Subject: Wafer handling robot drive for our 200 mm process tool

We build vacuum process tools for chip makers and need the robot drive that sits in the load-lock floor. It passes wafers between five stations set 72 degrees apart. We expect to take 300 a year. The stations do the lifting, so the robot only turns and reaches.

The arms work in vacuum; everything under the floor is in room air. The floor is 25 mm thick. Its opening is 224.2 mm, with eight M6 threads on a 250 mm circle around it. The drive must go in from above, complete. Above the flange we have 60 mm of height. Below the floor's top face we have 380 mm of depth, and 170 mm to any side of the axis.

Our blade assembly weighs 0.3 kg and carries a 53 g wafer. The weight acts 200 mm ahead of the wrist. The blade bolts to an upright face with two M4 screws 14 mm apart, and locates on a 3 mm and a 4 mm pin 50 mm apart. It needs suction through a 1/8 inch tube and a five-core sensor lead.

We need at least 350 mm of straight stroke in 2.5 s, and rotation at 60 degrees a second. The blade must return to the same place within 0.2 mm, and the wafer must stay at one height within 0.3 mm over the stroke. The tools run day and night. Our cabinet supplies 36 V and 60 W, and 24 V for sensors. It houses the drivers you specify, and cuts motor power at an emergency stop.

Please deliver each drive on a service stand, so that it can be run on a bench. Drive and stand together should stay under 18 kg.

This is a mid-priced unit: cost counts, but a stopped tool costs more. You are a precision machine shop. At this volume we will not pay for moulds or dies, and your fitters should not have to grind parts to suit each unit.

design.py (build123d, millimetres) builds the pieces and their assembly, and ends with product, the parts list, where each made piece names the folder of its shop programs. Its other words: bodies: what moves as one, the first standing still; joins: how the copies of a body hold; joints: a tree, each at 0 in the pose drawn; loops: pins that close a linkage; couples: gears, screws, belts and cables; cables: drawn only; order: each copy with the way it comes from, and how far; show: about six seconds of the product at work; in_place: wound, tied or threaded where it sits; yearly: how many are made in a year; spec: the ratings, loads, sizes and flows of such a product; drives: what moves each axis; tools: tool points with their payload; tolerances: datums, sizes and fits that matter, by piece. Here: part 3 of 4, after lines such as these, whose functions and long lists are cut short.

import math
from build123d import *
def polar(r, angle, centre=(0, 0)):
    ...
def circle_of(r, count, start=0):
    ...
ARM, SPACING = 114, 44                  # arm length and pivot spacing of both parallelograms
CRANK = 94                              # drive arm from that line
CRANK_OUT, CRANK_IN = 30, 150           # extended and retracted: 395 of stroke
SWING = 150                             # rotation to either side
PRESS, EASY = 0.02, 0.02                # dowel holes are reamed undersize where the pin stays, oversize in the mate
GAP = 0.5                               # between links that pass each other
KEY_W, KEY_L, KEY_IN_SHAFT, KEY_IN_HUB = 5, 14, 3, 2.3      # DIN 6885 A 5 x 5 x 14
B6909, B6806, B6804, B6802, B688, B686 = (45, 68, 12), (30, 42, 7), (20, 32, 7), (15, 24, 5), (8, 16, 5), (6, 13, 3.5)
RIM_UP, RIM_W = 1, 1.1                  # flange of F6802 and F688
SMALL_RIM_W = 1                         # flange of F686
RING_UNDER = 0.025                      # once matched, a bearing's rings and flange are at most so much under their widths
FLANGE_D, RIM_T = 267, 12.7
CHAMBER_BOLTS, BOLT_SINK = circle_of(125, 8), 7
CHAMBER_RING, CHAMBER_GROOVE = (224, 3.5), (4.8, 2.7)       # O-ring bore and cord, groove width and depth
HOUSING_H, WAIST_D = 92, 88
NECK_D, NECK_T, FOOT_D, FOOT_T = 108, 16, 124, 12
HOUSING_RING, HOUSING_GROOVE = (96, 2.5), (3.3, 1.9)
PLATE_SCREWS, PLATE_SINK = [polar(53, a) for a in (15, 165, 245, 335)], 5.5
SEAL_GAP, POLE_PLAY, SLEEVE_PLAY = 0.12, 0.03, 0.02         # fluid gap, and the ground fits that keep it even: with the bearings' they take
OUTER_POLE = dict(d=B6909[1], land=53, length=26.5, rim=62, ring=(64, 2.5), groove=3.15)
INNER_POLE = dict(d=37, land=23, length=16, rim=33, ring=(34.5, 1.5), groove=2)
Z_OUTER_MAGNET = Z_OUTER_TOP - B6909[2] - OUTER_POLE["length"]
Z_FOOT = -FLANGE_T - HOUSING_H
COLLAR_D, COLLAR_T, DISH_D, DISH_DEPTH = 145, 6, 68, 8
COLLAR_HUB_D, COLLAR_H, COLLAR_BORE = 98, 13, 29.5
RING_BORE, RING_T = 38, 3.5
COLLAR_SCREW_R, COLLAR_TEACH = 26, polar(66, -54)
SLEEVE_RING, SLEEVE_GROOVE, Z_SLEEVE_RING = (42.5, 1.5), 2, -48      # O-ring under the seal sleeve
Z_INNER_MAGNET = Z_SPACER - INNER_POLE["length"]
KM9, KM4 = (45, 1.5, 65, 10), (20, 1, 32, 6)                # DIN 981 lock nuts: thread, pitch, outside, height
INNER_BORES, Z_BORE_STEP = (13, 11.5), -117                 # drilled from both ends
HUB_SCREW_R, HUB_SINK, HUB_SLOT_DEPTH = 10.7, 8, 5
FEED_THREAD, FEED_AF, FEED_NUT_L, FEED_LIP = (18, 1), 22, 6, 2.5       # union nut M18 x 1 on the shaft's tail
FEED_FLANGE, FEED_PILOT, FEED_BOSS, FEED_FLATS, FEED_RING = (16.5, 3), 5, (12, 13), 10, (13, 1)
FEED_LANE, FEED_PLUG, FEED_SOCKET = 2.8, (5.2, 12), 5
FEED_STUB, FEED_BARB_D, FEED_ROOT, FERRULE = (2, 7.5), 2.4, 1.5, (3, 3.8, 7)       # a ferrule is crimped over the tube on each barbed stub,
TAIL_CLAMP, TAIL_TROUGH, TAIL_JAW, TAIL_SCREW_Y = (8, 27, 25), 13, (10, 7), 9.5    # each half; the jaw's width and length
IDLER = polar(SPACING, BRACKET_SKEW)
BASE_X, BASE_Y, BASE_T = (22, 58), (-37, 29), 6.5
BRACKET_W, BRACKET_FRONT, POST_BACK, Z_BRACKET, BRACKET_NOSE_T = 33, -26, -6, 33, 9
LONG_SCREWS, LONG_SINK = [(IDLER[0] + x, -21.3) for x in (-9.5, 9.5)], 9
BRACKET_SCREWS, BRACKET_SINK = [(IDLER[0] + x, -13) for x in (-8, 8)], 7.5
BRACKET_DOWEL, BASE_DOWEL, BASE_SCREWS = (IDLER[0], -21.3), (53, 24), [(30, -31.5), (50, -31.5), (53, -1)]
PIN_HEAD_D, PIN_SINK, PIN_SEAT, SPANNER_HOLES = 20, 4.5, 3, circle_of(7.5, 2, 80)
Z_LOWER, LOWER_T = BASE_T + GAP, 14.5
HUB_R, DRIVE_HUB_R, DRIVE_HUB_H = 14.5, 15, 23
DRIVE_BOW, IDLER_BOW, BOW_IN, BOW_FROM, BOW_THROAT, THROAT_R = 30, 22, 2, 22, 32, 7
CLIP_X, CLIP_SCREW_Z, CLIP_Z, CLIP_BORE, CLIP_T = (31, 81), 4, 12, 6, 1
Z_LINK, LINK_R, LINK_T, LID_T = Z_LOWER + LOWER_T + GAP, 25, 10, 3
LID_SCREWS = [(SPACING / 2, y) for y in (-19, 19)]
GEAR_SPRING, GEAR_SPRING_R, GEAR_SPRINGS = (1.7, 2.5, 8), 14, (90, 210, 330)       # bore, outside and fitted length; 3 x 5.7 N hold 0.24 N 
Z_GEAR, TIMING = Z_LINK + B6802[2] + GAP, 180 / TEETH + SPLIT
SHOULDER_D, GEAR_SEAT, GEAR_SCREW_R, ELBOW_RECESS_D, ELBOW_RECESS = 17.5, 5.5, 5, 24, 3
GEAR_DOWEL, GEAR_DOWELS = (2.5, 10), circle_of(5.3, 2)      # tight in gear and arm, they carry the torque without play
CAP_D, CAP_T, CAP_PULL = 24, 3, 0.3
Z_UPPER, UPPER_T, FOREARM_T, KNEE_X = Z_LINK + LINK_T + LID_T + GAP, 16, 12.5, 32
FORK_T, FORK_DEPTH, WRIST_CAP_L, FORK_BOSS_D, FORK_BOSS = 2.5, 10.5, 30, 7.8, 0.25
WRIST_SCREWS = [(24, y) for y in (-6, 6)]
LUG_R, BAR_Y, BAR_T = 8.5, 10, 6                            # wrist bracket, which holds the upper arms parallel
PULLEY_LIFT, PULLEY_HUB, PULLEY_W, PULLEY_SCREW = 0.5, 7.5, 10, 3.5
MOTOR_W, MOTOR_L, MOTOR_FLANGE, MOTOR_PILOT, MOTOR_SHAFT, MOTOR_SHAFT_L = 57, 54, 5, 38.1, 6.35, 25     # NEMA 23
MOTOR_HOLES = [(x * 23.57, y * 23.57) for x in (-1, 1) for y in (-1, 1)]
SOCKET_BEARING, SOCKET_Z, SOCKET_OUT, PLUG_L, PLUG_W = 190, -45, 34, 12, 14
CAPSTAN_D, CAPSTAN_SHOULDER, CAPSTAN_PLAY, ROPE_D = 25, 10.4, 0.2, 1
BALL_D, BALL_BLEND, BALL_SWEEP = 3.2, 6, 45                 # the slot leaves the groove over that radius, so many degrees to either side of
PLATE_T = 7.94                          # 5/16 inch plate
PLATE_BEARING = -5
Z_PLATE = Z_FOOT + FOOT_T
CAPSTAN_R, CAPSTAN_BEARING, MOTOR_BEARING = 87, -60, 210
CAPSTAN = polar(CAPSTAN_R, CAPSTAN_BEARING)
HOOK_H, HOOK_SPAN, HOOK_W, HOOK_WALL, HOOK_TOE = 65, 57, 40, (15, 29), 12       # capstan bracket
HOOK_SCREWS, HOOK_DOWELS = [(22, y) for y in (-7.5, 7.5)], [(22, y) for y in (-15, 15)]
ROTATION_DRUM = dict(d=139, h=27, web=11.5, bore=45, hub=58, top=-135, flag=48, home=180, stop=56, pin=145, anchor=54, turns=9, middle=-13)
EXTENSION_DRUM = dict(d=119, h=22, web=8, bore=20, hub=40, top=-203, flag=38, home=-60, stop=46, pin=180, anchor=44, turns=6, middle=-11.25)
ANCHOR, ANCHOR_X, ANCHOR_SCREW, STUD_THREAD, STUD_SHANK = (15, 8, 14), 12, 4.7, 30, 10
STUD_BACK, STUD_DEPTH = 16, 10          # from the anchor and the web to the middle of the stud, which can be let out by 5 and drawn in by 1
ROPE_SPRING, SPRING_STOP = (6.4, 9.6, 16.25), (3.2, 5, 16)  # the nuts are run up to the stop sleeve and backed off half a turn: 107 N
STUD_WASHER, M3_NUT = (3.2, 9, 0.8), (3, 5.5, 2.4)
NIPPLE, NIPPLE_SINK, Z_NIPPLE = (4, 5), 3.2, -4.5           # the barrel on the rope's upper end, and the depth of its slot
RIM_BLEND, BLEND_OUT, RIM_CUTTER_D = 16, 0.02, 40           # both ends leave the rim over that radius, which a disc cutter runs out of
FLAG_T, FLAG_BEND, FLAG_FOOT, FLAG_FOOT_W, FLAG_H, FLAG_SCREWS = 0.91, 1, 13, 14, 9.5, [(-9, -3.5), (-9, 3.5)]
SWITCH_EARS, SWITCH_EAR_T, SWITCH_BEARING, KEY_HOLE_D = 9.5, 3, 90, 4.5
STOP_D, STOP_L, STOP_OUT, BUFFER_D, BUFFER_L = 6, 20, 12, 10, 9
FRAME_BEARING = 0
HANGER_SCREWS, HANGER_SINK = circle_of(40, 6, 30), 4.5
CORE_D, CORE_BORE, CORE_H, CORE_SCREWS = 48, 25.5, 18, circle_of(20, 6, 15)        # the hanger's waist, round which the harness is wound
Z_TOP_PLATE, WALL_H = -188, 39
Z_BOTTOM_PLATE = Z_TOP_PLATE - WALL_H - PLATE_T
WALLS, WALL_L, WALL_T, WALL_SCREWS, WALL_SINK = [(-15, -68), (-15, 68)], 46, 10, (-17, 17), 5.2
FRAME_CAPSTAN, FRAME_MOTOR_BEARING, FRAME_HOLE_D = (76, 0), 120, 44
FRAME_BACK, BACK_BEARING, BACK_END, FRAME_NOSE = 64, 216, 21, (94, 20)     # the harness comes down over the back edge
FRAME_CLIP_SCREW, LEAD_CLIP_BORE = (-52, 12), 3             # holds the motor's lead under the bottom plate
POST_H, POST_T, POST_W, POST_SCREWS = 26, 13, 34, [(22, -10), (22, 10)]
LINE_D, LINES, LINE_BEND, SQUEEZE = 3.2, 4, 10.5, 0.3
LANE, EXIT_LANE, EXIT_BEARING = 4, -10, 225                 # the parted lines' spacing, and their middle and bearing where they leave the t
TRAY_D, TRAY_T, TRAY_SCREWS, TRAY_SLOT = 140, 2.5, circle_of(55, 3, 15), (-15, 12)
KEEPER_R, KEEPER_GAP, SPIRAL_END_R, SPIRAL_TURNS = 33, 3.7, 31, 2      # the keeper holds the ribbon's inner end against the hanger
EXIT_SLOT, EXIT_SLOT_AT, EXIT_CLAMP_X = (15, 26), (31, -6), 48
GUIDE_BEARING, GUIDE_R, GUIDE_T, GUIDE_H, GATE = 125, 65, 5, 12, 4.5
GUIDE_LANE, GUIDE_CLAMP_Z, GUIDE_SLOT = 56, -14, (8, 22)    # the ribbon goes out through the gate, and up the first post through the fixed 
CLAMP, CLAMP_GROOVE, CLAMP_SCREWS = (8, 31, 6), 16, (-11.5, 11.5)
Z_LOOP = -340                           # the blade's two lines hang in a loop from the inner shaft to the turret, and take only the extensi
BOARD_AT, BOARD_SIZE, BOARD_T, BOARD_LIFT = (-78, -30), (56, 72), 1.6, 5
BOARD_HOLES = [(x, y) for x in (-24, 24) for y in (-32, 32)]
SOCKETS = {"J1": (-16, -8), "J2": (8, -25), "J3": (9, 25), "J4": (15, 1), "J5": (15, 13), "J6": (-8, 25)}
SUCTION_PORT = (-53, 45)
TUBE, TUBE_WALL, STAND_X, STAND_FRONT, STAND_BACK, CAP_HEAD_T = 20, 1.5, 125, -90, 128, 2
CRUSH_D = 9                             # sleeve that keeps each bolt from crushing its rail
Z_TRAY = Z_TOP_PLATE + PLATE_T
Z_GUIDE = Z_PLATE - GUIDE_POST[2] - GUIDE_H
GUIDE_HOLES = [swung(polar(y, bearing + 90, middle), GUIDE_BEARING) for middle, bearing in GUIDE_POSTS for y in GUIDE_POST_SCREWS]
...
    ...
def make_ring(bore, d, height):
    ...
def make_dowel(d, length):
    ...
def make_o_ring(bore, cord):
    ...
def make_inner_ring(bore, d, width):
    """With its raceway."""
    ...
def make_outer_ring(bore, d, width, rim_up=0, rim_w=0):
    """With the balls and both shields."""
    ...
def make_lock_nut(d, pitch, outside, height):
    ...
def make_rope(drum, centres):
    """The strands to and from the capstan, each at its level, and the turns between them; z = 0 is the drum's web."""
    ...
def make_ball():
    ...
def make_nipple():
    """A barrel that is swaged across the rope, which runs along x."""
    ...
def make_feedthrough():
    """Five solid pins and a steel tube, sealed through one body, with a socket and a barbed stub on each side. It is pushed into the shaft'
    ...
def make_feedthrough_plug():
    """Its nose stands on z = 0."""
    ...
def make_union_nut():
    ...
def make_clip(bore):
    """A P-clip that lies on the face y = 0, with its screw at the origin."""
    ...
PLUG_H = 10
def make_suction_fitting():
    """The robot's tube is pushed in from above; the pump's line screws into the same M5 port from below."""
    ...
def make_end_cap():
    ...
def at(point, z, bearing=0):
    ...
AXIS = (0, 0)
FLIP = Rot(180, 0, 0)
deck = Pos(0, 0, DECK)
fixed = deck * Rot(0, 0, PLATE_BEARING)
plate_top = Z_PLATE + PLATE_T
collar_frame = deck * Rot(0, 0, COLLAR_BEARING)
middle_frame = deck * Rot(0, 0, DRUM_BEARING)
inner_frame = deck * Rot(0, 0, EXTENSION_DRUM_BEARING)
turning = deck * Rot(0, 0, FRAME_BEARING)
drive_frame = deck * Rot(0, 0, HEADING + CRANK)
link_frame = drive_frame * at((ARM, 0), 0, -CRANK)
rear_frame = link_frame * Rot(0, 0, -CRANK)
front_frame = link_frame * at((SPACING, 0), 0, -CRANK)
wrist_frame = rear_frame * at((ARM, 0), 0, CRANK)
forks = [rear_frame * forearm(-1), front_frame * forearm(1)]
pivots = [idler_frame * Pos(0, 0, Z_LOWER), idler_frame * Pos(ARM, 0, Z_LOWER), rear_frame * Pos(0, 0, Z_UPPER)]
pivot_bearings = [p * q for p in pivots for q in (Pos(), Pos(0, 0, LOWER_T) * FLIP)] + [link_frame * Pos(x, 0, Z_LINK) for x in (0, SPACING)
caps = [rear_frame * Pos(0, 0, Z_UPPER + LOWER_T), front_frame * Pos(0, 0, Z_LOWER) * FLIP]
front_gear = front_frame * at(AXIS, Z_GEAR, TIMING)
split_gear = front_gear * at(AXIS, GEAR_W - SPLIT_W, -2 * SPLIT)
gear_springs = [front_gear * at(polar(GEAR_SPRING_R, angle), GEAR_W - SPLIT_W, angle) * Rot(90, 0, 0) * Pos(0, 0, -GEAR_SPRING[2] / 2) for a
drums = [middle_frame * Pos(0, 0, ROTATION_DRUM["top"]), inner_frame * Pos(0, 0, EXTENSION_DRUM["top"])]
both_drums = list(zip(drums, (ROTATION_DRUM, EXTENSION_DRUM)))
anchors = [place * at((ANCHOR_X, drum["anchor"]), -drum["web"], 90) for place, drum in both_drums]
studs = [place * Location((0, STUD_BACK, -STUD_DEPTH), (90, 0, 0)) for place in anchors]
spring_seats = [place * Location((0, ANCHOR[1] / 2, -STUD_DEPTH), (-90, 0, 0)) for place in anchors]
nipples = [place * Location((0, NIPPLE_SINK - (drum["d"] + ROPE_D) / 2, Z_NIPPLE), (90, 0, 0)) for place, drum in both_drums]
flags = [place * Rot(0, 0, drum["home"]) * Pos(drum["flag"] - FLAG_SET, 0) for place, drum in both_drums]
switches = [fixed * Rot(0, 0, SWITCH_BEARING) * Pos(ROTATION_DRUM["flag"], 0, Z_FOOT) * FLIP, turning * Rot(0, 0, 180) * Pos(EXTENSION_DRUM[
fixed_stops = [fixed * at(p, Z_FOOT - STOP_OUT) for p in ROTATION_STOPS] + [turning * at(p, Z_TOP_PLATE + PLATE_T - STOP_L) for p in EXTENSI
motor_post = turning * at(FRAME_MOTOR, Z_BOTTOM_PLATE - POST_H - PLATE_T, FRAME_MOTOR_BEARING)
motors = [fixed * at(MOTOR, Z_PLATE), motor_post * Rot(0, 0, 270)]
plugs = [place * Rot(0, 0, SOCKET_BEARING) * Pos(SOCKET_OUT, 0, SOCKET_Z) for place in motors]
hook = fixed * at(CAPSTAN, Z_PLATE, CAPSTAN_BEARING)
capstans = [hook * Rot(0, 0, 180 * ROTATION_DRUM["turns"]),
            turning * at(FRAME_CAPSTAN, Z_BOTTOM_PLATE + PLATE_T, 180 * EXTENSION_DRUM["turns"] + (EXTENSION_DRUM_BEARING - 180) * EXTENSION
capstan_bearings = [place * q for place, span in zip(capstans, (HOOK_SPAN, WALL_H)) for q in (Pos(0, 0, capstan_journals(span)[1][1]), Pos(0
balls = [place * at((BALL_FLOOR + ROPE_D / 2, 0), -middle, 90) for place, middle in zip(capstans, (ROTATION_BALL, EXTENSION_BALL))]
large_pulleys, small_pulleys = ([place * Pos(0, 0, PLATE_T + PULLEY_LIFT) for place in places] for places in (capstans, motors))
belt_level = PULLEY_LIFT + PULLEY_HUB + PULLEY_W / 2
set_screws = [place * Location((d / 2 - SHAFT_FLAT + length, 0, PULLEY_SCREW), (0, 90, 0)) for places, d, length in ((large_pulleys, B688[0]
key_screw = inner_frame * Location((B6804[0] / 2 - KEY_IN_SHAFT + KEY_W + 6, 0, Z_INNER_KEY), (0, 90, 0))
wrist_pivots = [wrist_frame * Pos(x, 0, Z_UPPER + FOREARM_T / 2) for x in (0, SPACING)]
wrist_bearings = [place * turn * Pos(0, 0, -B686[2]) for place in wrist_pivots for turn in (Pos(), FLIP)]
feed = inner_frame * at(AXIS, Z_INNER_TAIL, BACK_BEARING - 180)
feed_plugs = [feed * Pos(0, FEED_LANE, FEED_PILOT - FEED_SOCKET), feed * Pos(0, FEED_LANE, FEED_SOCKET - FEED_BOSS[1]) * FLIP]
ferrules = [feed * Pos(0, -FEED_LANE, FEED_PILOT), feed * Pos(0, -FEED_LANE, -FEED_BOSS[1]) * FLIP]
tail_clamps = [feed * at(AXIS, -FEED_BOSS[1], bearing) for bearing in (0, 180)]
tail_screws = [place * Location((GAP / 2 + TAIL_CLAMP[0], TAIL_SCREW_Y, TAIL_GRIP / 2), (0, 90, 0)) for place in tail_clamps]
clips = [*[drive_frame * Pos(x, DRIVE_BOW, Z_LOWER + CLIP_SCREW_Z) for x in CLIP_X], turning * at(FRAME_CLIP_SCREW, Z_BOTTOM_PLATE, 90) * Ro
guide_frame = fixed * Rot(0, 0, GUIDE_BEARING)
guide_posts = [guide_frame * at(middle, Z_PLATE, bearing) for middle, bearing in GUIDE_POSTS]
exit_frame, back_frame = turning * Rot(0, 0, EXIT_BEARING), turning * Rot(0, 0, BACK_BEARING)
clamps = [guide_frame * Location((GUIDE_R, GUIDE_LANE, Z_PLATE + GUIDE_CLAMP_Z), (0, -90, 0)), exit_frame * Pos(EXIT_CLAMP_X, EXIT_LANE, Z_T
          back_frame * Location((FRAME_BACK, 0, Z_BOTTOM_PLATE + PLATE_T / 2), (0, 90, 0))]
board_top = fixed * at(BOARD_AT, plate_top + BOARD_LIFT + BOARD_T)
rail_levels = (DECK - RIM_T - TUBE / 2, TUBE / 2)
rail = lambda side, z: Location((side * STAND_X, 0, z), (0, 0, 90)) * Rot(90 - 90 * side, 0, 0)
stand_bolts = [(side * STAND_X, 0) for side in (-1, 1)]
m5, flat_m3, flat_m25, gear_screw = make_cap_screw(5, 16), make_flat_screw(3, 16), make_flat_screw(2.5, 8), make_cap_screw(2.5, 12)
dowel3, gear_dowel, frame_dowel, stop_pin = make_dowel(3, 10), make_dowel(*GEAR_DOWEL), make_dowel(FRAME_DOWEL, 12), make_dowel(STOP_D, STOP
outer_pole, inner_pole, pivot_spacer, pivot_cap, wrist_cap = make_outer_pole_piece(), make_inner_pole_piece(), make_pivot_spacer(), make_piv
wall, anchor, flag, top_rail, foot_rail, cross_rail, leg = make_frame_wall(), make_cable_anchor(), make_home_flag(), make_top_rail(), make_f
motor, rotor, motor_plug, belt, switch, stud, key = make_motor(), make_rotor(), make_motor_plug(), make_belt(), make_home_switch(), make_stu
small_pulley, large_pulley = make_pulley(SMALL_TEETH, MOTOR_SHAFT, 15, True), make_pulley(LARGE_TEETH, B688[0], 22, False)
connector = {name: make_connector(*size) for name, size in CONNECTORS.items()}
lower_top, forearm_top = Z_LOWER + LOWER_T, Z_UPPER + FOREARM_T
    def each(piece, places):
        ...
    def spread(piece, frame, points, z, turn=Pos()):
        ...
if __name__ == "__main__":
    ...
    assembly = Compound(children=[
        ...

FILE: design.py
        middle_frame * Pos(0, 0, -DISH_DEPTH) * make_collar_ring(),  # Collar ring-1
        *spread(make_flat_screw(4, 16), middle_frame, circle_of(COLLAR_SCREW_R, 6), RING_T - DISH_DEPTH),  # Collar screw
        middle_frame * at(polar(COLLAR_SCREW_R, 30), -COLLAR_H - 6) * dowel3,  # Shaft dowel-1
        inner_frame * make_inner_shaft(),  # Inner shaft-1
        inner_frame * Pos(-HUB_SCREW_R, 0, Z_LOWER - 6) * dowel3,  # Shaft dowel-2
        feed * make_feedthrough(),  # Feedthrough-1
        feed * Pos(0, 0, -0.25) * make_o_ring(*FEED_RING),  # Feedthrough O-ring-1
        feed * make_union_nut(),  # Feedthrough nut-1
        *each(make_feedthrough_plug(), feed_plugs),  # Feedthrough plug
        *each(make_ring(*FERRULE), ferrules),  # Tube ferrule
        *each(make_tail_clamp(), tail_clamps),  # Tail clamp
        *each(make_cap_screw(3, 16), tail_screws),  # Tail clamp screw

        collar_frame * make_base_plate(),  # Base plate-1
        *spread(make_dowel(4, 10), collar_frame, [BASE_DOWEL], -4.5),  # Base dowel
        *spread(make_dowel(4, 20), collar_frame, [BRACKET_DOWEL], -4.5),  # Bracket dowel
        *spread(make_flat_screw(3, 12), collar_frame, BASE_SCREWS, BASE_T),  # Base screw
        collar_frame * Pos(0, 0, BASE_T) * make_idler_bracket(),  # Idler bracket-1
        *spread(make_cap_screw(3, 30), collar_frame, LONG_SCREWS, Z_BRACKET - LONG_SINK),  # Long bracket screw
        *spread(make_cap_screw(4, 25), collar_frame, BRACKET_SCREWS, Z_BRACKET - BRACKET_SINK),  # Bracket screw
        collar_frame * at(IDLER, Z_LOWER) * make_idler_pin(),  # Idler pin-1
        collar_frame * at(IDLER, Z_BRACKET - GAP - PIN_SINK) * make_cap_screw(4, 35),  # Idler pin screw-1
        drive_frame * Pos(0, 0, Z_LOWER) * make_drive_arm(),  # Drive arm-1
        *spread(make_cap_screw(3, 20), inner_frame, circle_of(HUB_SCREW_R, 4, 45), Z_LOWER + DRIVE_HUB_H - HUB_SINK),  # Hub screw
        *each(make_clip(CLIP_BORE), clips[:2]),  # Tube clip
        clips[2] * make_clip(LEAD_CLIP_BORE),  # Lead clip-1
        *each(Location((0, 1.5, 0), (-90, 0, 0)) * make_button_screw(3, 6), clips),  # Clip screw
        pivots[0] * make_idler_arm(),  # Idler arm-1
        *each(make_inner_ring(*B6802), pivot_bearings),  # Pivot bearing inner ring
        *each(make_outer_ring(*B6802, RIM_UP, RIM_W), pivot_bearings),  # Pivot bearing outer ring
        *each(Pos(0, 0, B6802[2]) * pivot_spacer, pivots),  # Pivot spacer
        *each(Pos(0, 0, B6802[2]) * make_outer_pivot_spacer(), pivots),  # Outer pivot spacer
        *spread(make_ring(B6802[0] + 0.1, 18, GAP), link_frame, [(SPACING, 0), AXIS], lower_top),  # Elbow shim
        *each(pivot_cap, caps),  # Pivot cap
        *each(Pos(0, 0, CAP_T) * make_flat_screw(4, 12), caps),  # Pivot cap screw
        link_frame * Pos(0, 0, Z_LINK) * make_elbow_link(),  # Elbow link-1
        link_frame * Pos(0, 0, Z_LINK + LINK_T) * make_elbow_lid(),  # Elbow lid-1
        *spread(flat_m25, link_frame, LID_SCREWS, Z_LINK + LINK_T + LID_T),  # Lid screw
        drive_frame * Pos(ARM, 0, Z_GEAR) * make_rear_gear_shaft(),  # Rear gear shaft-1
        front_gear * make_front_gear_shaft(),  # Front gear shaft-1
        split_gear * make_split_gear(),  # Split gear-1
        *each(make_ring(*GEAR_SPRING), gear_springs),  # Gear spring
        *spread(gear_dowel, drive_frame * Pos(ARM, 0), GEAR_DOWELS, lower_top - GEAR_SEAT + CAP_PULL - GEAR_DOWEL[1] / 2),  # Gear dowel
        *spread(gear_dowel, front_gear, GEAR_DOWELS, Z_UPPER + GEAR_SEAT - Z_GEAR - GEAR_DOWEL[1] / 2),  # Gear dowel
        *spread(gear_screw, drive_frame * Pos(ARM, 0), circle_of(GEAR_SCREW_R, 4, 45), Z_LOWER + ELBOW_RECESS, FLIP),  # Gear screw
        *spread(gear_screw, front_gear, circle_of(GEAR_SCREW_R, 4, 45), Z_UPPER + UPPER_T - ELBOW_RECESS - Z_GEAR),  # Gear screw
        rear_frame * Pos(0, 0, Z_UPPER) * make_rear_upper_arm(),  # Rear upper arm-1
        front_frame * Pos(0, 0, Z_UPPER) * make_front_upper_arm(),  # Front upper arm-1
        *each(Pos(0, 0, Z_UPPER) * make_wrist_pin(), forks),  # Wrist pin
        *each(Pos(0, 0, forearm_top) * make_button_screw(4, 8), forks),  # Wrist pin screw
        *each(Pos(0, 0, forearm_top - FORK_T) * wrist_cap, forks),  # Wrist cap
        *[screw for fork in forks for screw in spread(flat_m25, fork, WRIST_SCREWS, forearm_top)],  # Wrist cap screw
        wrist_frame * Pos(0, 0, Z_UPPER) * make_wrist_bracket(),  # Wrist bracket-1
        *each(make_inner_ring(*B686), wrist_bearings),  # Wrist bearing inner ring
        *each(make_outer_ring(*B686, RIM_UP, SMALL_RIM_W), wrist_bearings),  # Wrist bearing outer ring

        fixed * Pos(0, 0, Z_PLATE) * make_fixed_plate(),  # Fixed plate-1
        *spread(make_cap_screw(5, 14), fixed, PLATE_SCREWS, Z_FOOT + PLATE_SINK, FLIP),  # Plate screw
        hook * make_capstan_bracket(),  # Capstan bracket-1
        *spread(m5, hook, HOOK_SCREWS, PLATE_T),  # Capstan bracket screw
        *spread(frame_dowel, hook, HOOK_DOWELS, -6),  # Frame dowel
        capstans[0] * make_rotation_capstan(),  # Rotation capstan-1
        capstans[1] * make_extension_capstan(),  # Extension capstan-1
        *each(make_inner_ring(*B688), capstan_bearings),  # Capstan bearing inner ring
        *each(make_outer_ring(*B688, RIM_UP, RIM_W), capstan_bearings),  # Capstan bearing outer ring
        *each(motor, motors),  # Stepper motor

        *each(rotor, motors),  # Stepper rotor
        *each(motor_plug, plugs),  # Motor plug
        *[screw for place in motors for screw in spread(make_button_screw(4, 12), place, MOTOR_HOLES, PLATE_T)],  # Motor screw, thread lock
        *each(small_pulley, small_pulleys),  # Motor pulley
        *each(large_pulley, large_pulleys),  # Capstan pulley
        *each(make_set_screw(4, 6), set_screws[:2]),  # Capstan set screw, thread lock
        *each(make_set_screw(4, 5), set_screws[2:]),  # Motor set screw, thread lock
        fixed * at(CAPSTAN, plate_top + belt_level, MOTOR_BEARING) * belt,  # Toothed belt-1
        turning * at(FRAME_CAPSTAN, Z_BOTTOM_PLATE - belt_level, FRAME_MOTOR_BEARING) * belt,  # Toothed belt-2
        fixed * at(AXIS, ROTATION_DRUM["top"], CAPSTAN_BEARING) * make_rope(ROTATION_DRUM, CAPSTAN_R),  # Rotation drive cable-1
        turning * at(AXIS, EXTENSION_DRUM["top"]) * make_rope(EXTENSION_DRUM, FRAME_CAPSTAN[0]),  # Extension drive cable-1

        drums[0] * make_rotation_drum(),  # Rotation drum-1
        drums[1] * make_extension_drum(),  # Extension drum-1
        middle_frame * Pos(B6909[0] / 2 - KEY_IN_SHAFT, 0, Z_MIDDLE_KEY) * key,  # Drum key-1
        inner_frame * Pos(B6804[0] / 2 - KEY_IN_SHAFT, 0, Z_INNER_KEY) * key,  # Drum key-2
        key_screw * make_set_screw(4, 6),  # Drum set screw, thread lock-1
        middle_frame * Pos(0, 0, Z_ROTATION_NUT) * FLIP * make_lock_nut(*KM9),  # Rotation lock nut, thread lock-1
        inner_frame * Pos(0, 0, Z_EXTENSION_NUT) * FLIP * make_lock_nut(*KM4),  # Extension lock nut, thread lock-1
        deck * Pos(0, 0, Z_EXTENSION_HUB) * make_drum_sleeve(),  # Drum sleeve-1
        *each(anchor, anchors),  # Cable anchor
        *[screw for place, drum in both_drums for screw in spread(flat_m3, place, anchor_screws(drum), 0)],  # Anchor screw
        *each(stud, studs),  # Cable stud
        *each(make_ball(), balls),  # Cable ball
        *each(make_nipple(), nipples),  # Cable nipple
        *each(make_ring(*ROPE_SPRING), spring_seats),  # Cable spring
        *each(make_ring(*SPRING_STOP), spring_seats),  # Spring stop
        *each(Pos(0, 0, ROPE_SPRING[2]) * make_ring(*STUD_WASHER), spring_seats),  # Stud washer
        *each(make_nut(*M3_NUT), [place * Pos(0, 0, ROPE_SPRING[2] + STUD_WASHER[2] + z) for place in spring_seats for z in (0, M3_NUT[2])]),  # Stud nut
        *each(flag, flags),  # Home flag
        *[screw for place in flags for screw in spread(make_button_screw(3, 6), place, FLAG_SCREWS, FLAG_T)],  # Flag screw, thread lock
        *each(switch, switches),  # Home switch
        fixed * at(SWITCH_DOWEL, Z_FOOT - 2.5) * dowel3,  # Switch dowel-1
        fixed * at(SWITCH_BOLT, Z_PLATE) * make_cap_screw(3, 18),  # Switch bolt-1
        fixed * at(SWITCH_BOLT, Z_FOOT - SWITCH_EAR_T) * FLIP * make_nut(*M3_NUT),  # Switch nut-1
        *spread(make_button_screw(3, 8), turning, SWITCH_SCREWS, Z_TOP_PLATE - SWITCH_EAR_T, FLIP),  # Switch screw
        *each(stop_pin, fixed_stops),  # Stop pin
        *[place * at(polar(drum["stop"], drum["pin"]), STOP_OUT - STOP_L) * stop_pin for place, drum in both_drums],  # Stop pin
        *each(Pos(0, 0, 1) * make_ring(STOP_D - 0.2, BUFFER_D, BUFFER_L), fixed_stops),  # Stop buffer

        turning * Pos(0, 0, Z_TRAY) * make_hanger(),  # Hanger-1
        *spread(make_cap_screw(4, 20), turning, HANGER_SCREWS, Z_TRAY + CORE_H + HANGER_SINK, FLIP),  # Hanger screw
        *spread(make_cap_screw(4, 12), turning, CORE_SCREWS, Z_TOP_PLATE + HANGER_SINK, FLIP),  # Top plate screw
        turning * Pos(0, 0, Z_TOP_PLATE) * make_top_plate(),  # Top plate-1
        turning * Pos(0, 0, Z_BOTTOM_PLATE) * make_bottom_plate(),  # Bottom plate-1
        *spread(wall, turning, WALLS, Z_TOP_PLATE - WALL_H),  # Frame wall
        *[pin for z in (Z_TOP_PLATE, Z_TOP_PLATE - WALL_H) for pin in spread(frame_dowel, turning, WALLS, z - 6)],  # Frame dowel
        *spread(make_cap_screw(5, 12), turning, WALL_HOLES, Z_TRAY - WALL_SINK),  # Upper wall screw
        *spread(m5, turning, WALL_HOLES, Z_BOTTOM_PLATE, FLIP),  # Wall screw
        motor_post * make_motor_bracket(),  # Motor bracket-1
        *spread(m5, motor_post, POST_SCREWS, POST_H + 2 * PLATE_T),  # Motor bracket screw

        *each(make_guide_post(), guide_posts),  # Guide post
        *spread(make_cap_screw(4, 16), fixed, GUIDE_HOLES, plate_top),  # Guide post screw
        guide_frame * Pos(0, 0, Z_GUIDE) * make_harness_guide(),  # Harness guide-1
        *each(Pos(0, 0, Z_GUIDE - Z_PLATE) * FLIP * make_button_screw(4, 20), guide_posts),  # Guide screw, thread lock
        exit_frame * Pos(0, 0, Z_TRAY) * make_harness_tray(),  # Harness tray-1
        *spread(make_flat_screw(3, 8), exit_frame, TRAY_SCREWS, Z_TRAY + TRAY_T),  # Tray screw, thread lock
        *each(make_harness_clamp(), clamps),  # Harness clamp
        *[screw for place in clamps for screw in spread(make_button_screw(3, 12), place, [(0, y) for y in CLAMP_SCREWS], CLAMP[2])],  # Harness clamp screw
        board_top * Pos(0, 0, -BOARD_T) * make_interconnect_board(),  # Interconnect board-1
        *spread(make_ring(3.2, 6, BOARD_LIFT), board_top, BOARD_HOLES, -BOARD_T - BOARD_LIFT),  # Board spacer
        *spread(make_cap_screw(3, 12), board_top, BOARD_HOLES, 0),  # Board screw
        board_top * at(SOCKETS["J1"], 0, 90) * connector["Tool connector"],  # Tool connector-1
        *spread(connector["Motor connector"], board_top, [SOCKETS["J2"], SOCKETS["J3"]], 0),  # Motor connector
        *spread(connector["Switch connector"], board_top, [SOCKETS["J4"], SOCKETS["J5"]], 0),  # Switch connector
        *spread(connector["Blade connector"], board_top, [SOCKETS["J6"]], 0),  # Blade connector
        fixed * at(SUCTION_PORT, plate_top) * make_suction_fitting(),  # Suction fitting-1

        *each(top_rail, [rail(side, rail_levels[0]) for side in (-1, 1)]),  # Top rail
        *each(foot_rail, [rail(side, rail_levels[1]) for side in (-1, 1)]),  # Foot rail
        *[Location((0, STAND_BACK, z), (0, 0, 180)) * cross_rail for z in rail_levels],  # Cross rail
        *[Location((side * STAND_X, STAND_BACK, TUBE), (0, -90, 0)) * leg for side in (-1, 1)],  # Stand leg
        *each(make_end_cap(), [Location((side * STAND_X, STAND_FRONT, z), (90, 0, 0)) for z in rail_levels for side in (-1, 1)]),  # End cap
        *spread(make_cap_screw(6, 35), deck, stand_bolts, -BOLT_SINK),  # Stand bolt
        *spread(make_ring(6.4, CRUSH_D, TUBE), deck, stand_bolts, -RIM_T - TUBE),  # Stand sleeve
        *spread(make_ring(6.4, 12, 1.6), deck, stand_bolts, -RIM_T - TUBE, FLIP),  # Stand washer
        *spread(make_nut(6, 10, 5.2), deck, stand_bolts, -RIM_T - TUBE - 1.6, FLIP),  # Stand nut
    ])


def copies(name, first, last=None):
    """Copies 1 to first, or first to last."""
    return [f"{name}-{k}" for k in (range(first, last + 1) if last else range(1, first + 1))]


def bearing(name, k):
    return [f"{name} bearing inner ring-{k}", f"{name} bearing outer ring-{k}"]


def spot(frame, x, y, z):
    return (frame * Pos(x, y, z)).position


def numbers(vector):
    return [round(v, 3) for v in vector]


def heading(frame, x, y, z):
    return numbers(spot(frame, x, y, z) - frame.position)


def made(name, material="aluminium 6061-T6", finish="aluminium"):
    return {name: {"folder": name.lower().replace(" ", "_"), "material": material, "finish": finish}}


def bought(name, finish, grams, material=None, **more):
    return {"bought": name, "finish": finish, "grams": grams, **({"material": material} if material else {}), **more}


def rings(name, article, inner, outer):
    return {f"{name} bearing {part} ring": bought(article, "stainless steel", grams) for part, grams in (("inner", inner), ("outer", outer))}


def screw(name):
    return {"bought": name, "finish": "stainless steel"}


def thread(male, d, pitch, start, end):
    return {"male": male, "d": d, "pitch": pitch, "from": list(start), "to": list(end)}


def hinge(name, on, moves, frame, z, span=None, up=1):
    return {"name": name, "type": "hinge", "on": on, "moves": moves, "at": numbers(spot(frame, 0, 0, z)), "axis": [0, 0, up], **({"range": span} if span else {})}


def put(names, way=(0, 0, 1), travel=40):
    return {"put": [names] if isinstance(names, str) else names, "from": list(way), "travel": travel}


def group(name, first, *steps):
    return {"group": name, "steps": [{"put": [first]}, *steps]}


def cable(d, finish, bend, *legs):
    """A line through the corners of its legs (body, frame, corners), rounded to the radius bend."""
    stations = [(body, spot(frame, *corner)) for body, frame, corners in legs for corner in corners]
    ways = [(b - a).normalized() for (_, a), (_, b) in zip(stations, stations[1:])]
    through = [(*stations[0], ways[0])]
    for (body, corner), before, after in zip(stations[1:], ways, ways[1:]):
        angle = before.get_angle(after)
        run = bend * math.tan(math.radians(angle) / 2)
        through += [(body, corner - before * run, before), (body, corner + after * run, after)] if angle > 30 else [(body, corner, (before + after).normalized())]
    through.append((*stations[-1], ways[-1]))
    return {"d": d, "finish": finish, "through": [[body, numbers(point), numbers(way)] for body, point, way in through]}


def vacuum_line(side, end):
    """From the free end that awaits the blade, round the rear elbow under the link, along the drive arm and down the inner shaft to the feedthrough."""
    s, lane, level = side * 1.85, DRIVE_BOW + CLIP_BORE / 2 + CLIP_T + 0.2, Z_LOWER + CLIP_Z
    round_elbow = [(*polar(33 + s, angle, (142, 28)), z) for angle, z in ((62, 25), (38, 25), (14, 25), (-10, 23), (-34, 20))]
    loop = [(37, 100 + s, 22), (80, 94 + s, 25), (122, 78 + s, 25), *round_elbow, (159, 2 - s, 18), (141 - s / 2, 5 - s, 18), (114 - s / 2, lane - s, 18)]
    arm = [(x, lane - side * LINE_D / 2, level) for x in (90, 14)]
    shaft = [(29 - s, -s, 1), (-2, -s, 1), (0, -FEED_LANE * side, Z_BORE_STEP)]
    return cable(LINE_D, AMBER, LINE_BEND, ("drive arm", drive_frame, loop + arm), ("drive arm", inner_frame, shaft), ("drive arm", feed, [(0, -FEED_LANE * side, z) for z in (40, end)]))


def ribbon_lane(k):
    """Of the line k, counted from the bottom of the ribbon, once it is parted from the others."""
    return LANE * ((LINES - 1) / 2 - k)


def ribbon(k, end, z_end, z_over):
    """The line k from its socket on the fixed plate, down the guide, in through the spiral, and down and out through its clamp under the top plate."""
    level, under, wall, core = Z_TRAY + TRAY_T + (k + 0.5) * LINE_D, Z_TOP_PLATE - LINE_D / 2, GUIDE_R - LINE_D / 2, (CORE_D + LINE_D) / 2
    start, up, out = PLATE_BEARING + GUIDE_BEARING - FRAME_BEARING - EXIT_BEARING, GUIDE_LANE + ribbon_lane(k), EXIT_LANE + ribbon_lane(k)
    sweep = 360 * SPIRAL_TURNS + (start - math.degrees(math.acos(core / SPIRAL_END_R))) % 360
    count = math.ceil(sweep / 24)
    spiral = [(*polar(SPIRAL_END_R + (wall - GAP - SPIRAL_END_R) * (1 - n / count) ** 1.6, start - sweep * n / count), level) for n in range(1, count + 1)]
    dive = [(core, out + (level - under) * on_chord(LANE, LINE_D) / LINE_D, level), (core, out, under)]
    return [("frame", fixed, [(*end, z_end), (*end, z_over)]), ("frame", guide_frame, [(wall, up, z_over), *[(wall, y, level) for y in (up, 24, 12)], (wall - GAP, 0, level)]),
            ("turret", exit_frame, [*spiral, *dive, (EXIT_CLAMP_X + CLAMP[0] / 2, out, under)])]


def down_the_back(k, *levels):
    """On from there, and down through the clamp on the bottom plate's edge."""
    return "turret", back_frame, [(FRAME_BACK + LINE_D / 2, ribbon_lane(k), z) for z in (Z_TOP_PLATE - LINE_D / 2, *levels)]


def air_line(k, side, end, *start):
    """Through the ribbon and the hanging loop, and up through the tail clamp to the feedthrough."""
    r, lane, jaws = (FRAME_BACK + LINE_D / 2) / 2, -FEED_LANE * side, TAIL_GRIP - FEED_BOSS[1] - TAIL_CLAMP[2]
    loop = [(r + x, (ribbon_lane(k) * (r + x) + lane * (r - x)) / (2 * r), Z_LOOP + r - sag) for x, sag in (polar(r, angle) for angle in range(0, 181, 20))]
    return cable(LINE_D, AMBER, LINE_BEND, *ribbon(k, *start), down_the_back(k, Z_BOTTOM_PLATE), ("turret", back_frame, loop), ("drive arm", feed, [(0, lane, z) for z in (jaws, -end)]))


def rope_ends(body, place, drum):
    """From the nipple and from the stud, over their blends to the rim."""
    ends = zip(rope_ways(drum), (-90, 90), (-NIPPLE[0] / 2, ANCHOR_X - STUD_BACK + STUD_THREAD / 2), (Z_NIPPLE, -drum["web"] - STUD_DEPTH))
    ways = [([polar(RIM_BLEND + ROPE_D / 2, chord + (leaves - chord) * n / 4, centre) for n in range(5)], x, z) for (centre, leaves), chord, x, z in ends]
    return [cable(ROPE_D, "stainless steel", RIM_BLEND, (body, place, [(*p, z) for p in ((x, blend[0][1]), (x + STUD_SHANK, blend[0][1]), *blend)])) for blend, x, z in ways]


def rope_middle(body, ball):
    """Through the ball, along the chord of the capstan's slot."""
    return cable(ROPE_D, "stainless steel", BALL_BLEND, (body, ball, [(side * ball_slot()[0][1], 0, 0) for side in (-1, 1)]))


def rope(drum, centres):
    to_ball, to_stud = rope_lengths(drum, centres)
    return bought(f"stainless wire rope 7 x 49, 1 mm, pre-stretched, {to_ball + to_stud:.0f} mm from nipple to stud under 107 N, ball at {to_ball:.0f} mm", "stainless steel",
                  round(0.004 * (to_ball + to_stud), 1), flexible=True)


socket = dict(zip(SOCKETS, on_board(SOCKETS.values())))
plug_top = plate_top + BOARD_LIFT + BOARD_T + PLUG_H
EXTEND = [CRANK_OUT - CRANK, CRANK_IN - CRANK]
FROM_BELOW = (0, 0, -1)
AMBER, BROWN = "#b08d3c plastic", "#a8734c plastic"
lead_clip = (FRAME_CLIP_SCREW[0] + CLIP_SCREW_Z - CLIP_Z, Z_BOTTOM_PLATE - LEAD_CLIP_BORE / 2 - CLIP_T - 0.2)
MOTOR_NAME = "NEMA 23 stepper motor, 0.9 N m, 2 A a phase, tapped flange"
STAINLESS, MAGNETIC, PAINTED = ("stainless steel 303", "stainless steel"), ("stainless steel 430", "stainless steel"), ("mild steel S235", "#c4c0a4 paint")
TEMPERED = ("stainless steel 420", "stainless steel")       # bought as quenched and tempered bar

product = {
    "name": "Wafer handling robot drive, 200 mm, on its service stand",
    "yearly": 300,
    "pieces": {
        **{name: piece for name in ("Flange", "Seal housing", "Collar", "Base plate", "Idler bracket", "Drive arm", "Idler arm", "Elbow link", "Elbow lid", "Rear upper arm", "Front upper arm",
                                    "Wrist cap", "Wrist bracket", "Fixed plate", "Capstan bracket", "Rotation drum", "Extension drum", "Cable anchor", "Hanger", "Top plate",
                                    "Bottom plate", "Frame wall", "Motor bracket") for piece in made(name).values()},
        **{name: piece for name in ("Bearing spacer", "Drum sleeve", "Idler pin", "Pivot spacer", "Outer pivot spacer", "Pivot cap", "Wrist pin", "Rotation capstan", "Extension capstan")
           for piece in made(name, *STAINLESS).values()},
        **made("Collar ring", "stainless steel 303", "#8d8066 metal"),
        **made("Outer pole piece", *MAGNETIC), **made("Inner pole piece", *MAGNETIC), **made("Seal sleeve", *MAGNETIC),
        **made("Middle shaft", "stainless steel 304", "stainless steel"),
        **made("Inner shaft", *TEMPERED), **made("Rear gear shaft", *TEMPERED), **made("Front gear shaft", *TEMPERED), **made("Split gear", *TEMPERED),
        **made("Home flag", "stainless steel 304", "stainless steel"), **made("Harness guide", "acetal (POM)", "black plastic"), **made("Interconnect board", "FR4", "green plastic"),
        **made("Top rail", *PAINTED), **made("Foot rail", *PAINTED), **made("Cross rail", *PAINTED), **made("Stand leg", *PAINTED),
        **made("Harness tray", "PA12", "dark grey plastic"), **made("Guide post"), **made("Harness clamp"), **made("Tail clamp"),

        # The bearings on the vacuum side are bought with PFPE grease, and the elbow gears are given the same.
        **rings("Rotation", "ball bearing 6909, 45 x 68 x 12, 440C, PFPE grease", 45, 85),
        **rings("Upper extension", "ball bearing 6806, 30 x 42 x 7, 440C, PFPE grease", 9, 15),
        "Extension bearing inner ring": {"bought": "BEARING 6804"}, "Extension bearing outer ring": {"bought": "BEARING 6804"},
        **rings("Wrist", f"flanged ball bearing F686, 6 x 13 x 3.5, 440C, PFPE grease, matched for preload in pairs, ring and flange widths 0/-{RING_UNDER}", 0.7, 1.5),
        **rings("Pivot", f"flanged ball bearing F6802, 15 x 24 x 5, 440C, PFPE grease, matched for preload in pairs, ring and flange widths 0/-{RING_UNDER}", 2.5, 5.5),
        **rings("Capstan", "flanged ball bearing F688, 8 x 16 x 5, radial clearance MC5 (13 to 20 um)", 1.3, 3),
        "Outer seal magnet": bought("SmCo ring magnet 67.8 x 56 x 8", "dark grey metal", 77),
        "Inner seal magnet": bought("SmCo ring magnet 36.8 x 25 x 6", "dark grey metal", 29),
        **{name: bought("magnetic fluid for vacuum seals, PFPE base", "black", grams, "liquid", flexible=True) for name, grams in (("Outer seal fluid", 0.3), ("Inner seal fluid", 0.13))},
        "Gear spring": bought("stainless compression spring 0.4 x 2.5, 10 free, 2.85 N/mm", "stainless steel", 0.07),
        "Cable spring": bought("stainless compression spring 1.6 x 9.6, 21.5 free, 20.4 N/mm", "stainless steel", 3),
        "Outer wave spring": bought("wave spring washer 67 x 55.5 x 0.8, three waves, 17-7PH, 4.5 free, 250 N at 2", "stainless steel", 6.9, flexible=True),
        "Inner wave spring": bought("wave spring washer 31.4 x 25 x 0.4, three waves, 17-7PH, 3.1 free, 80 N at 2", "stainless steel", 0.9, flexible=True),
        "Elbow shim": bought("shim washer 15 x 18 x 0.5", "stainless steel", 0.3),
        **{name: {"bought": f"ORING {bore}x{cord}", "material": "rubber FKM"} for name, (bore, cord) in (
            ("Chamber O-ring", CHAMBER_RING), ("Housing O-ring", HOUSING_RING), ("Outer pole O-ring", OUTER_POLE["ring"]), ("Inner pole O-ring", INNER_POLE["ring"]),
            ("Sleeve O-ring", SLEEVE_RING), ("Feedthrough O-ring", FEED_RING))},
        "Feedthrough": bought("hermetic vacuum feedthrough, 5 pins and a 2 mm tube with barbed ends", "stainless steel", 16),
        "Tube ferrule": bought("crimp ferrule for 1/8 inch tube, 7 long", "stainless steel", 0.25),
        "Feedthrough nut": bought("union nut M18 x 1", "stainless steel", 18, threads=[thread(False, *FEED_THREAD, (0, 0, FEED_NUT_L), (0, 0, -FEED_FLANGE[1]))]),
        "Feedthrough plug": bought("keyed miniature plug, 5 poles, PEEK", "#c8b48c plastic", 0.5),
        **{name: bought(f"bearing nut {size}, M{nut[0]} x {nut[1]}", "stainless steel", grams, threads=[thread(False, nut[0], nut[1], (0, 0, 0), (0, 0, nut[3]))])
           for name, size, nut, grams in (("Rotation lock nut, thread lock", "KM9", KM9, 120), ("Extension lock nut, thread lock", "KM4", KM4, 20))},
        "Drum key": bought("parallel key DIN 6885 A 5 x 5 x 14", "stainless steel", 2.5),
        "Stepper motor": bought(MOTOR_NAME, "#3a3a38 paint", 490, threads=[thread(False, 4, 0.7, (*p, 0), (*p, -MOTOR_FLANGE)) for p in MOTOR_HOLES]),
        "Stepper rotor": bought(MOTOR_NAME, "stainless steel", 210),
        "Motor plug": bought("keyed 4-pole motor plug with side entry, 5 A", "#e6e0c8 plastic", 3, "PA6"),
        "Motor pulley": bought("timing pulley HTD 3M, 18 teeth, bore 6.35", "aluminium", 9, threads=[thread(False, 4, 0.7, (7.5, 0, PULLEY_SCREW), (MOTOR_SHAFT / 2, 0, PULLEY_SCREW))]),
        "Capstan pulley": bought("timing pulley HTD 3M, 80 teeth, bore 8", "aluminium", 122, threads=[thread(False, 4, 0.7, (11, 0, PULLEY_SCREW), (B688[0] / 2, 0, PULLEY_SCREW))]),
        "Toothed belt": bought("toothed belt HTD 306-3M-9, 3 mm pitch", "black rubber", 7, "rubber CR"),
        # Each rope comes with its nipple, ball and stud swaged on. It breaks at 750 N, its spring holds it at 107 N, and a stalled motor pulls it with 340 N.
        "Rotation drive cable": rope(ROTATION_DRUM, CAPSTAN_R), "Extension drive cable": rope(EXTENSION_DRUM, FRAME_CAPSTAN[0]),
        "Spring stop": bought("spacer 5 x 3.2 x 16", "stainless steel", 1.5),
        "Stud washer": bought("washer DIN 9021, 3.2 x 9 x 0.8", "stainless steel", 0.35),
        "Cable ball": bought("swage ball 3.2 mm for 1 mm rope", "stainless steel", 0.12),
        "Cable nipple": bought("swage barrel nipple 4 x 5 for 1 mm rope", "stainless steel", 0.47),
        "Cable stud": bought("swage stud M3 for 1 mm rope", "stainless steel", 1.7, threads=[thread(True, 3, 0.5, (0, 0, -STUD_THREAD / 2), (0, 0, STUD_THREAD / 2))]),
        "Home switch": bought("slotted optical home switch, 24 V 15 mA, NPN", "black plastic", 2, "PC"),
        "Stop buffer": bought("urethane buffer sleeve 10 x 9, tight on a 6 pin", "#c8781e rubber", 0.6, "TPU"),
        "Tube clip": bought("P-clip 6 mm", "stainless steel", 1),
        "Lead clip": bought("P-clip 3 mm", "stainless steel", 0.8),
        "Board spacer": bought("spacer 6 x 3.2 x 5", "aluminium", 0.3),
        "Tool connector": bought("Micro-Fit 3.0 header, 16 poles, 5 A, keyed", "black plastic", 4, "PA6"),
        **{name: bought(f"JST XH header and plug, {poles} poles, 3 A, keyed", "#e6e0c8 plastic", 1, "PA6") for name, poles in (("Motor connector", 4), ("Switch connector", 3), ("Blade connector", 5))},
        "Suction fitting": bought("straight push-in fitting M5 for 1/8 inch tube", "nickel", 4, threads=[thread(True, 5, 0.8, (0, 0, 0), (0, 0, -3.5))]),
        "Stand sleeve": bought("steel spacer 9 x 6.4 x 20", "zinc steel", 5),
        "End cap": bought("ribbed tube insert 20 x 20", "black plastic", 1.6, "LDPE"),
        # Screws on the vacuum side are vented, so that no air stays under them, and have no thread lock.
        **{name: screw(size + " vented") for name, size in {
            "Housing screw": "ISO4762 M5x16", "Collar screw": "ISO10642 M4x16", "Base screw": "ISO10642 M3x12", "Long bracket screw": "ISO4762 M3x30", "Idler pin screw": "ISO4762 M4x35",
            "Hub screw": "ISO4762 M3x20", "Clip screw": "ISO7380 M3x6", "Pivot cap screw": "ISO10642 M4x12", "Gear screw": "ISO4762 M2.5x12", "Bracket screw": "ISO4762 M4x25"}.items()},
        **{name: screw("ISO4762 M5x16") for name in ("Capstan bracket screw", "Wall screw", "Motor bracket screw")},
        **{name: screw(size) for name, size in {
            "Lid screw": "ISO10642 M2.5x8", "Wrist cap screw": "ISO10642 M2.5x8", "Wrist pin screw": "ISO7380 M4x8", "Plate screw": "ISO4762 M5x14",
            "Motor screw, thread lock": "ISO7380 M4x12", "Capstan set screw, thread lock": "ISO4026 M4x6", "Motor set screw, thread lock": "ISO4026 M4x5", "Anchor screw": "ISO10642 M3x16",
            "Drum set screw, thread lock": "ISO4026 M4x6", "Switch bolt": "ISO4762 M3x18", "Switch nut": "ISO4032 M3", "Switch dowel": "ISO2338 3x10",
            "Stud nut": "ISO4032 M3", "Flag screw, thread lock": "ISO7380 M3x6", "Switch screw": "ISO7380 M3x8", "Hanger screw": "ISO4762 M4x20", "Guide screw, thread lock": "ISO7380 M4x20",
            "Top plate screw": "ISO4762 M4x12", "Upper wall screw": "ISO4762 M5x12", "Guide post screw": "ISO4762 M4x16", "Tray screw, thread lock": "ISO10642 M3x8",
            "Harness clamp screw": "ISO7380 M3x12", "Tail clamp screw": "ISO4762 M3x16",
            "Board screw": "ISO4762 M3x12", "Stand bolt": "ISO4762 M6x35", "Stand washer": "ISO7089 M6", "Stand nut": "ISO4032 M6", "Shaft dowel": "ISO2338 3x10",
            "Base dowel": "ISO2338 4x10", "Bracket dowel": "ISO2338 4x20", "Frame dowel": "ISO2338 5x12", "Gear dowel": "ISO2338 2.5x10", "Stop pin": "ISO2338 6x20"}.items()},
    },
    "bodies": {
        "frame": ["Flange-1"],
        "turret": ["Middle shaft-1", "Seal sleeve-1", "Sleeve O-ring-1", *copies("Rotation bearing inner ring", 2), "Upper extension bearing outer ring-1", "Extension bearing outer ring-1",
                   *copies("Inner pole piece", 2), *copies("Inner pole O-ring", 2), *copies("Inner seal fluid", 2), "Cable spring-1", "Spring stop-1", "Stud washer-1",
                   "Inner seal magnet-1", "Bearing spacer-1", "Inner wave spring-1", "Collar-1", "Collar ring-1", *copies("Collar screw", 6), "Shaft dowel-1", "Base plate-1", "Base dowel-1",
                   "Bracket dowel-1", *copies("Base screw", 3), "Idler bracket-1", *copies("Long bracket screw", 2), *copies("Bracket screw", 2), "Idler pin-1", "Idler pin screw-1",
                   *copies("Pivot bearing inner ring", 2), "Pivot spacer-1", "Rotation drum-1", "Drum key-1", "Rotation lock nut, thread lock-1", "Cable anchor-1", *copies("Anchor screw", 2),
                   "Cable stud-1", "Cable nipple-1", *copies("Stud nut", 2), "Home flag-1", *copies("Flag screw, thread lock", 2), "Home switch-2", *copies("Switch screw", 2), *copies("Stop pin", 3, 5),
                   *copies("Stop buffer", 3, 4), "Hanger-1", *copies("Hanger screw", 6), "Top plate-1", "Bottom plate-1", *copies("Frame wall", 2), *copies("Frame dowel", 3, 6),
                   *copies("Upper wall screw", 4), *copies("Wall screw", 4), "Motor bracket-1", *copies("Motor bracket screw", 2), "Stepper motor-2", "Motor plug-2", *copies("Motor screw, thread lock", 5, 8),
                   *copies("Capstan bearing outer ring", 3, 4), "Toothed belt-2", "Extension drive cable-1", "Lead clip-1", "Clip screw-3", *copies("Top plate screw", 6),
                   "Harness tray-1", *copies("Tray screw, thread lock", 3), *copies("Harness clamp", 2, 3), *copies("Harness clamp screw", 3, 6)],
        "drive arm": ["Drive arm-1", "Inner shaft-1", "Upper extension bearing inner ring-1", "Extension bearing inner ring-1", "Shaft dowel-2", *copies("Hub screw", 4), "Feedthrough-1", "Feedthrough O-ring-1",
                      "Feedthrough nut-1", *copies("Feedthrough plug", 2), *copies("Tube ferrule", 2), *copies("Tail clamp", 2), *copies("Tail clamp screw", 2),
                      "Cable spring-2", "Spring stop-2", "Stud washer-2", *copies("Gear dowel", 2),
                      "Drum sleeve-1", "Extension drum-1", "Drum key-2", "Extension lock nut, thread lock-1", "Cable anchor-2", *copies("Anchor screw", 3, 4), "Cable stud-2", "Cable nipple-2",
                      *copies("Stud nut", 3, 4), "Drum set screw, thread lock-1", "Home flag-2", *copies("Flag screw, thread lock", 3, 4), "Stop pin-6", *copies("Tube clip", 2), *copies("Clip screw", 2), "Rear gear shaft-1",
                      *copies("Gear screw", 4), *copies("Pivot bearing inner ring", 5, 7), "Elbow shim-2", "Pivot spacer-3", "Pivot cap-1", "Pivot cap screw-1"],
        "idler arm": ["Idler arm-1", *copies("Pivot bearing outer ring", 4), *copies("Outer pivot spacer", 2)],
        "elbow link": ["Elbow link-1", "Elbow lid-1", *copies("Lid screw", 2), *copies("Pivot bearing outer ring", 7, 8)],
        "rear upper arm": ["Rear upper arm-1", *copies("Pivot bearing outer ring", 5, 6), "Outer pivot spacer-3", "Wrist pin-1", "Wrist pin screw-1", "Wrist cap-1", *copies("Wrist cap screw", 2),
                           *copies("Wrist bearing inner ring", 2)],
        "front upper arm": ["Front upper arm-1", "Front gear shaft-1", *copies("Gear screw", 5, 8), *copies("Pivot bearing inner ring", 3, 4), "Pivot bearing inner ring-8", "Pivot spacer-2",
                            "Elbow shim-1", "Pivot cap-2", "Pivot cap screw-2", "Wrist pin-2", "Wrist pin screw-2", "Wrist cap-2", *copies("Wrist cap screw", 3, 4),
                            *copies("Wrist bearing inner ring", 3, 4), "Split gear-1", *copies("Gear spring", 3), *copies("Gear dowel", 3, 4)],
        "wrist": ["Wrist bracket-1", *copies("Wrist bearing outer ring", 4)],
        "rotation capstan": ["Rotation capstan-1", "Capstan pulley-1", "Capstan set screw, thread lock-1", "Cable ball-1", *copies("Capstan bearing inner ring", 2)],
        "extension capstan": ["Extension capstan-1", "Capstan pulley-2", "Capstan set screw, thread lock-2", "Cable ball-2", *copies("Capstan bearing inner ring", 3, 4)],
        "rotation rotor": ["Stepper rotor-1", "Motor pulley-1", "Motor set screw, thread lock-1"],
        "extension rotor": ["Stepper rotor-2", "Motor pulley-2", "Motor set screw, thread lock-2"],
    },
    "joins": [
        *[[f"Pivot bearing outer ring-{k}", seat, "press"] for k, seat in enumerate(["Idler arm-1"] * 4 + ["Rear upper arm-1"] * 2 + ["Elbow link-1"] * 2, 1)],
        *[[name, "Middle shaft-1", "press"] for name in copies("Rotation bearing inner ring", 2)],
        *[[name, "Inner shaft-1", "press"] for name in ("Upper extension bearing inner ring-1", "Extension bearing inner ring-1")],
        *[[name, "Wrist bracket-1", "press"] for name in copies("Wrist bearing outer ring", 4)],
        *[[f"Gear dowel-{k}", seat, "press"] for k, seats in enumerate([("Rear gear shaft-1", "Drive arm-1")] * 2 + [("Front gear shaft-1", "Front upper arm-1")] * 2, 1) for seat in seats],
        ["Wrist pin-1", "Rear upper arm-1", "press"], ["Wrist pin-2", "Front upper arm-1", "press"],
        *[[f"Capstan bearing inner ring-{k}", seat, "press"] for k, seat in enumerate(["Rotation capstan-1"] * 2 + ["Extension capstan-1"] * 2, 1)],
        *[[f"Stop pin-{k}", seat, "press"] for k, seat in enumerate(["Seal housing-1"] * 2 + ["Top plate-1"] * 2 + ["Rotation drum-1", "Extension drum-1"], 1)],
        *[[f"Stop buffer-{k}", f"Stop pin-{k}", "press"] for k in (1, 2, 3, 4)],
        *[[f"Frame dowel-{k}", seat, "press"] for k, seat in enumerate(["Capstan bracket-1"] * 2 + copies("Frame wall", 2) * 2, 1)],
        ["Switch dowel-1", "Seal housing-1", "press"],
        ["Shaft dowel-1", "Middle shaft-1", "press"], ["Shaft dowel-2", "Inner shaft-1", "press"], ["Base dowel-1", "Collar-1", "press"], ["Bracket dowel-1", "Collar-1", "press"],
        *[[f"Outer pole piece-{k}", "Outer seal magnet-1", "magnet"] for k in (1, 2)],
        *[[name, "Feedthrough-1", "press"] for name in copies("Feedthrough plug", 2)],
        *[[f"Motor plug-{k}", f"Stepper motor-{k}", "press"] for k in (1, 2)],
        *[[name, "Interconnect board-1", "solder"] for name in ("Tool connector-1", *copies("Motor connector", 2), *copies("Switch connector", 2), "Blade connector-1")],
        *[[name, "Feedthrough-1", "crimp"] for name in copies("Tube ferrule", 2)],
        *[[name, "Feedthrough-1", "clamp"] for name in copies("Tail clamp", 2)],
        # The stand's mitres and legs are TIG welded.
        *[[f"{name}-{k}", f"Cross rail-{level}", "weld"] for level, name in enumerate(("Top rail", "Foot rail"), 1) for k in (1, 2)],
        *[[f"Stand leg-{k}", other, "weld"] for k in (1, 2) for other in (f"Top rail-{k}", f"Foot rail-{k}", *copies("Cross rail", 2))],
        *[[f"End cap-{k}", seat, "press"] for k, seat in enumerate(copies("Top rail", 2) + copies("Foot rail", 2), 1)],
    ],

    "joints": [
        hinge("rotation", "frame", "turret", deck, Z_OUTER_MAGNET, [-SWING, SWING]),
        hinge("extension", "turret", "drive arm", deck, Z_INNER_MAGNET, EXTEND),
        hinge("idler pivot", "turret", "idler arm", pivots[0], LOWER_T / 2),
        hinge("elbow link", "drive arm", "elbow link", link_frame, Z_LINK + 2.5, up=-1),
        hinge("rear elbow", "drive arm", "rear upper arm", pivots[2], LOWER_T / 2),
        hinge("front elbow", "elbow link", "front upper arm", front_frame, Z_LINK + 2.5),
        hinge("wrist", "front upper arm", "wrist", wrist_pivots[1], 0),
        hinge("rotation capstan", "frame", "rotation capstan", capstans[0], -HOOK_SPAN / 2),
        hinge("rotation rotor", "frame", "rotation rotor", motors[0], -MOTOR_L / 2),
        hinge("extension capstan", "turret", "extension capstan", capstans[1], -WALL_H / 2),
        hinge("extension rotor", "turret", "extension rotor", motors[1], -MOTOR_L / 2),
    ],
    "loops": [{"between": ["idler arm", "front upper arm"], "at": numbers(spot(pivots[1], 0, 0, LOWER_T / 2)), "axis": [0, 0, 1]},
              {"between": ["rear upper arm", "wrist"], "at": numbers(spot(wrist_pivots[0], 0, 0, 0)), "axis": [0, 0, 1]}],
    "couples": [
        {"follows": "front elbow", "drive": "elbow link", "ratio": -1, "between": ["Front gear shaft-1", "Rear gear shaft-1"]},
        {"follows": "rotation capstan", "drive": "rotation", "between": ["Rotation capstan-1", "Rotation drum-1"], "belt": "Rotation drive cable-1"},
        {"follows": "rotation rotor", "drive": "rotation capstan", "between": ["Motor pulley-1", "Capstan pulley-1"], "belt": "Toothed belt-1"},
        {"follows": "extension capstan", "drive": "extension", "between": ["Extension capstan-1", "Extension drum-1"], "belt": "Extension drive cable-1"},
        {"follows": "extension rotor", "drive": "extension capstan", "between": ["Motor pulley-2", "Capstan pulley-2"], "belt": "Toothed belt-2"},
    ],
    # 0.55 N m running and 0.85 N m at most from each motor, through a belt and a cable that pass on 0.88 of it
    "drives": [{"joint": joint, "by": [f"Stepper motor-{k}", f"Stepper rotor-{k}"], "rated": round(0.55 * 0.88 * BELT_RATIO * ratio), "peak": round(0.85 * 0.88 * BELT_RATIO * ratio),
                "speed": speed, "brake": False} for k, (joint, ratio, speed) in enumerate((("rotation", ROTATION_RATIO, 60), ("extension", EXTENSION_RATIO, 62)), 1)],
    # The payload is a blade assembly of 0.3 kg with one wafer of 53 g. The tool point is the face that it is screwed to; its weight, which acts 200 ahead, stands among the loads.
    "tools": [{"on": "Wrist bracket-1", "at": numbers(spot(wrist_frame, SPACING / 2, -BAR_Y - BAR_T, Z_UPPER + FOREARM_T / 2)), "payload_kg": 0.35}],
    # Supplies, all from the tool's cabinet through the tool connector J1 (5 A a pole):
    #   36 V, 2 A a phase, from two microstepping drivers, whose supply the tool's emergency stop cuts
    #     rotation motor: 4 x AWG 24 from J2; extension motor: 4 x AWG 24 from J3, through the spiral
    #   24 V, 0.1 A, fused on the board, for the sensors, each of which goes to an input of the tool
    #     rotation home switch: 3 cores from J4; extension home switch: 3 cores from J5, through the spiral
    #     two capacitive wafer sensors of the blade: 5 cores from J6 to the feedthrough's pins, and from those through the inner shaft
    #   suction from the tool's pump: from the port in the fixed plate, through the feedthrough's tube and the inner shaft, to the blade
    # The ribbon's leads are made for continuous flexing at 7.5 diameters, and the blade's also for a twist of 360 degrees a metre. The spiral bends them to 8 diameters at the least,
    # and the loop twists them by 270 degrees a metre. The blade's tube and lead are parted at the feedthrough. There is no brake, encoder or fan.
    "cables": [
        vacuum_line(-1, FEED_PILOT - FEED_SOCKET + FEED_PLUG[1]), air_line(0, -1, FEED_BOSS[1] - FEED_SOCKET + FEED_PLUG[1], socket["J6"], plug_top, -71),
        vacuum_line(1, FEED_PILOT + FERRULE[2]), air_line(1, 1, FEED_BOSS[1] + FERRULE[2], SUCTION_PORT, plate_top + 12, -56),
        cable(LINE_D, BROWN, LINE_BEND, *ribbon(2, socket["J3"], plug_top, -66), down_the_back(2, Z_BOTTOM_PLATE - 15),
              ("turret", turning, [(lead_clip[0], y, lead_clip[1]) for y in (-4, 8, 32)]), ("turret", plugs[1], [(PLUG_L - 3, y, 0) for y in (-36, -PLUG_W / 2)])),
        cable(LINE_D, "grey plastic", LINE_BEND, *ribbon(3, socket["J5"], plug_top, -61),
              ("turret", exit_frame, [(64, EXIT_LANE + ribbon_lane(3), Z_TOP_PLATE - LINE_D / 2), (62, -33, Z_TOP_PLATE - 5)]), ("turret", switches[1], [(26, 0, 8.5), (6.2, 0, 8.5)])),
        cable(LINE_D, BROWN, LINE_BEND, ("frame", plugs[0], [(PLUG_L - 3, y, 0) for y in (-PLUG_W / 2, -14)]),
              ("frame", fixed, [(-55, -80, Z_PLATE + SOCKET_Z), (-58, -80, -64), (*socket["J2"], -64), (*socket["J2"], plug_top)])),
        cable(2.5, "grey plastic", 9, ("frame", switches[0], [(6.2, 0, 8.5), (17, 0, 8.5)]), ("frame", fixed, [(0, 65, -70), (-40, 38, -70), (*socket["J4"], -70), (*socket["J4"], plug_top)])),
        *rope_ends("turret", *both_drums[0]), *rope_ends("drive arm", *both_drums[1]), rope_middle("rotation capstan", balls[0]), rope_middle("extension capstan", balls[1]),
    ],
    "tolerances": {
        "Seal housing": {"general": "ISO 2768-mK", "datums": [[NECK_D / 2 - 2, 0, 0], [B6909[1] / 2, 0, -HOUSING_H / 2]], "features": [{"at": [B6909[1] / 2, 0, -HOUSING_H / 2], "size": "H7", "ra": 0.8}]},
        "Seal sleeve": {"general": "ISO 2768-mK", "features": [{"at": [OUTER_POLE["land"] / 2, 0, 30], "size": "h6", "position": 0.01, "ra": 0.4}]},
        **{name: {"general": "ISO 2768-mK", "features": [{"at": [pole["land"] / 2 + SEAL_GAP, 0, 0.35], "size": "H6", "position": 0.01}, {"at": [(pole["d"] - POLE_PLAY) / 2, 0, 12], "size": "h6"}]}
           for name, pole in (("Outer pole piece", OUTER_POLE), ("Inner pole piece", INNER_POLE))},
        # Both gear dowels are tight in both pieces, so each pair of holes is reamed in one set-up and gauged.
        **{name: {"general": "ISO 2768-mK", "features": [{"at": numbers(spot(frame, *p, 0)), "d": GEAR_DOWEL[0] - tight, "position": 0.012} for p in GEAR_DOWELS]}
           for name, frame, tight in (("Drive arm", Pos(ARM, 0, LOWER_T - GEAR_SEAT - 2), PRESS / 2), ("Front upper arm", at(AXIS, GEAR_SEAT + 2, TIMING), PRESS / 2),
                                      ("Rear gear shaft", Pos(0, 0, Z_LOWER + LOWER_T - Z_GEAR - 2), PRESS), ("Front gear shaft", Pos(0, 0, Z_UPPER - Z_GEAR + 2), PRESS))},
    },
    "order": [
        *[group(f"{size} pole {k}", f"{size} pole piece-{k}", put(f"{size} pole O-ring-{k}")) for size in ("Outer", "Inner") for k in (1, 2)],
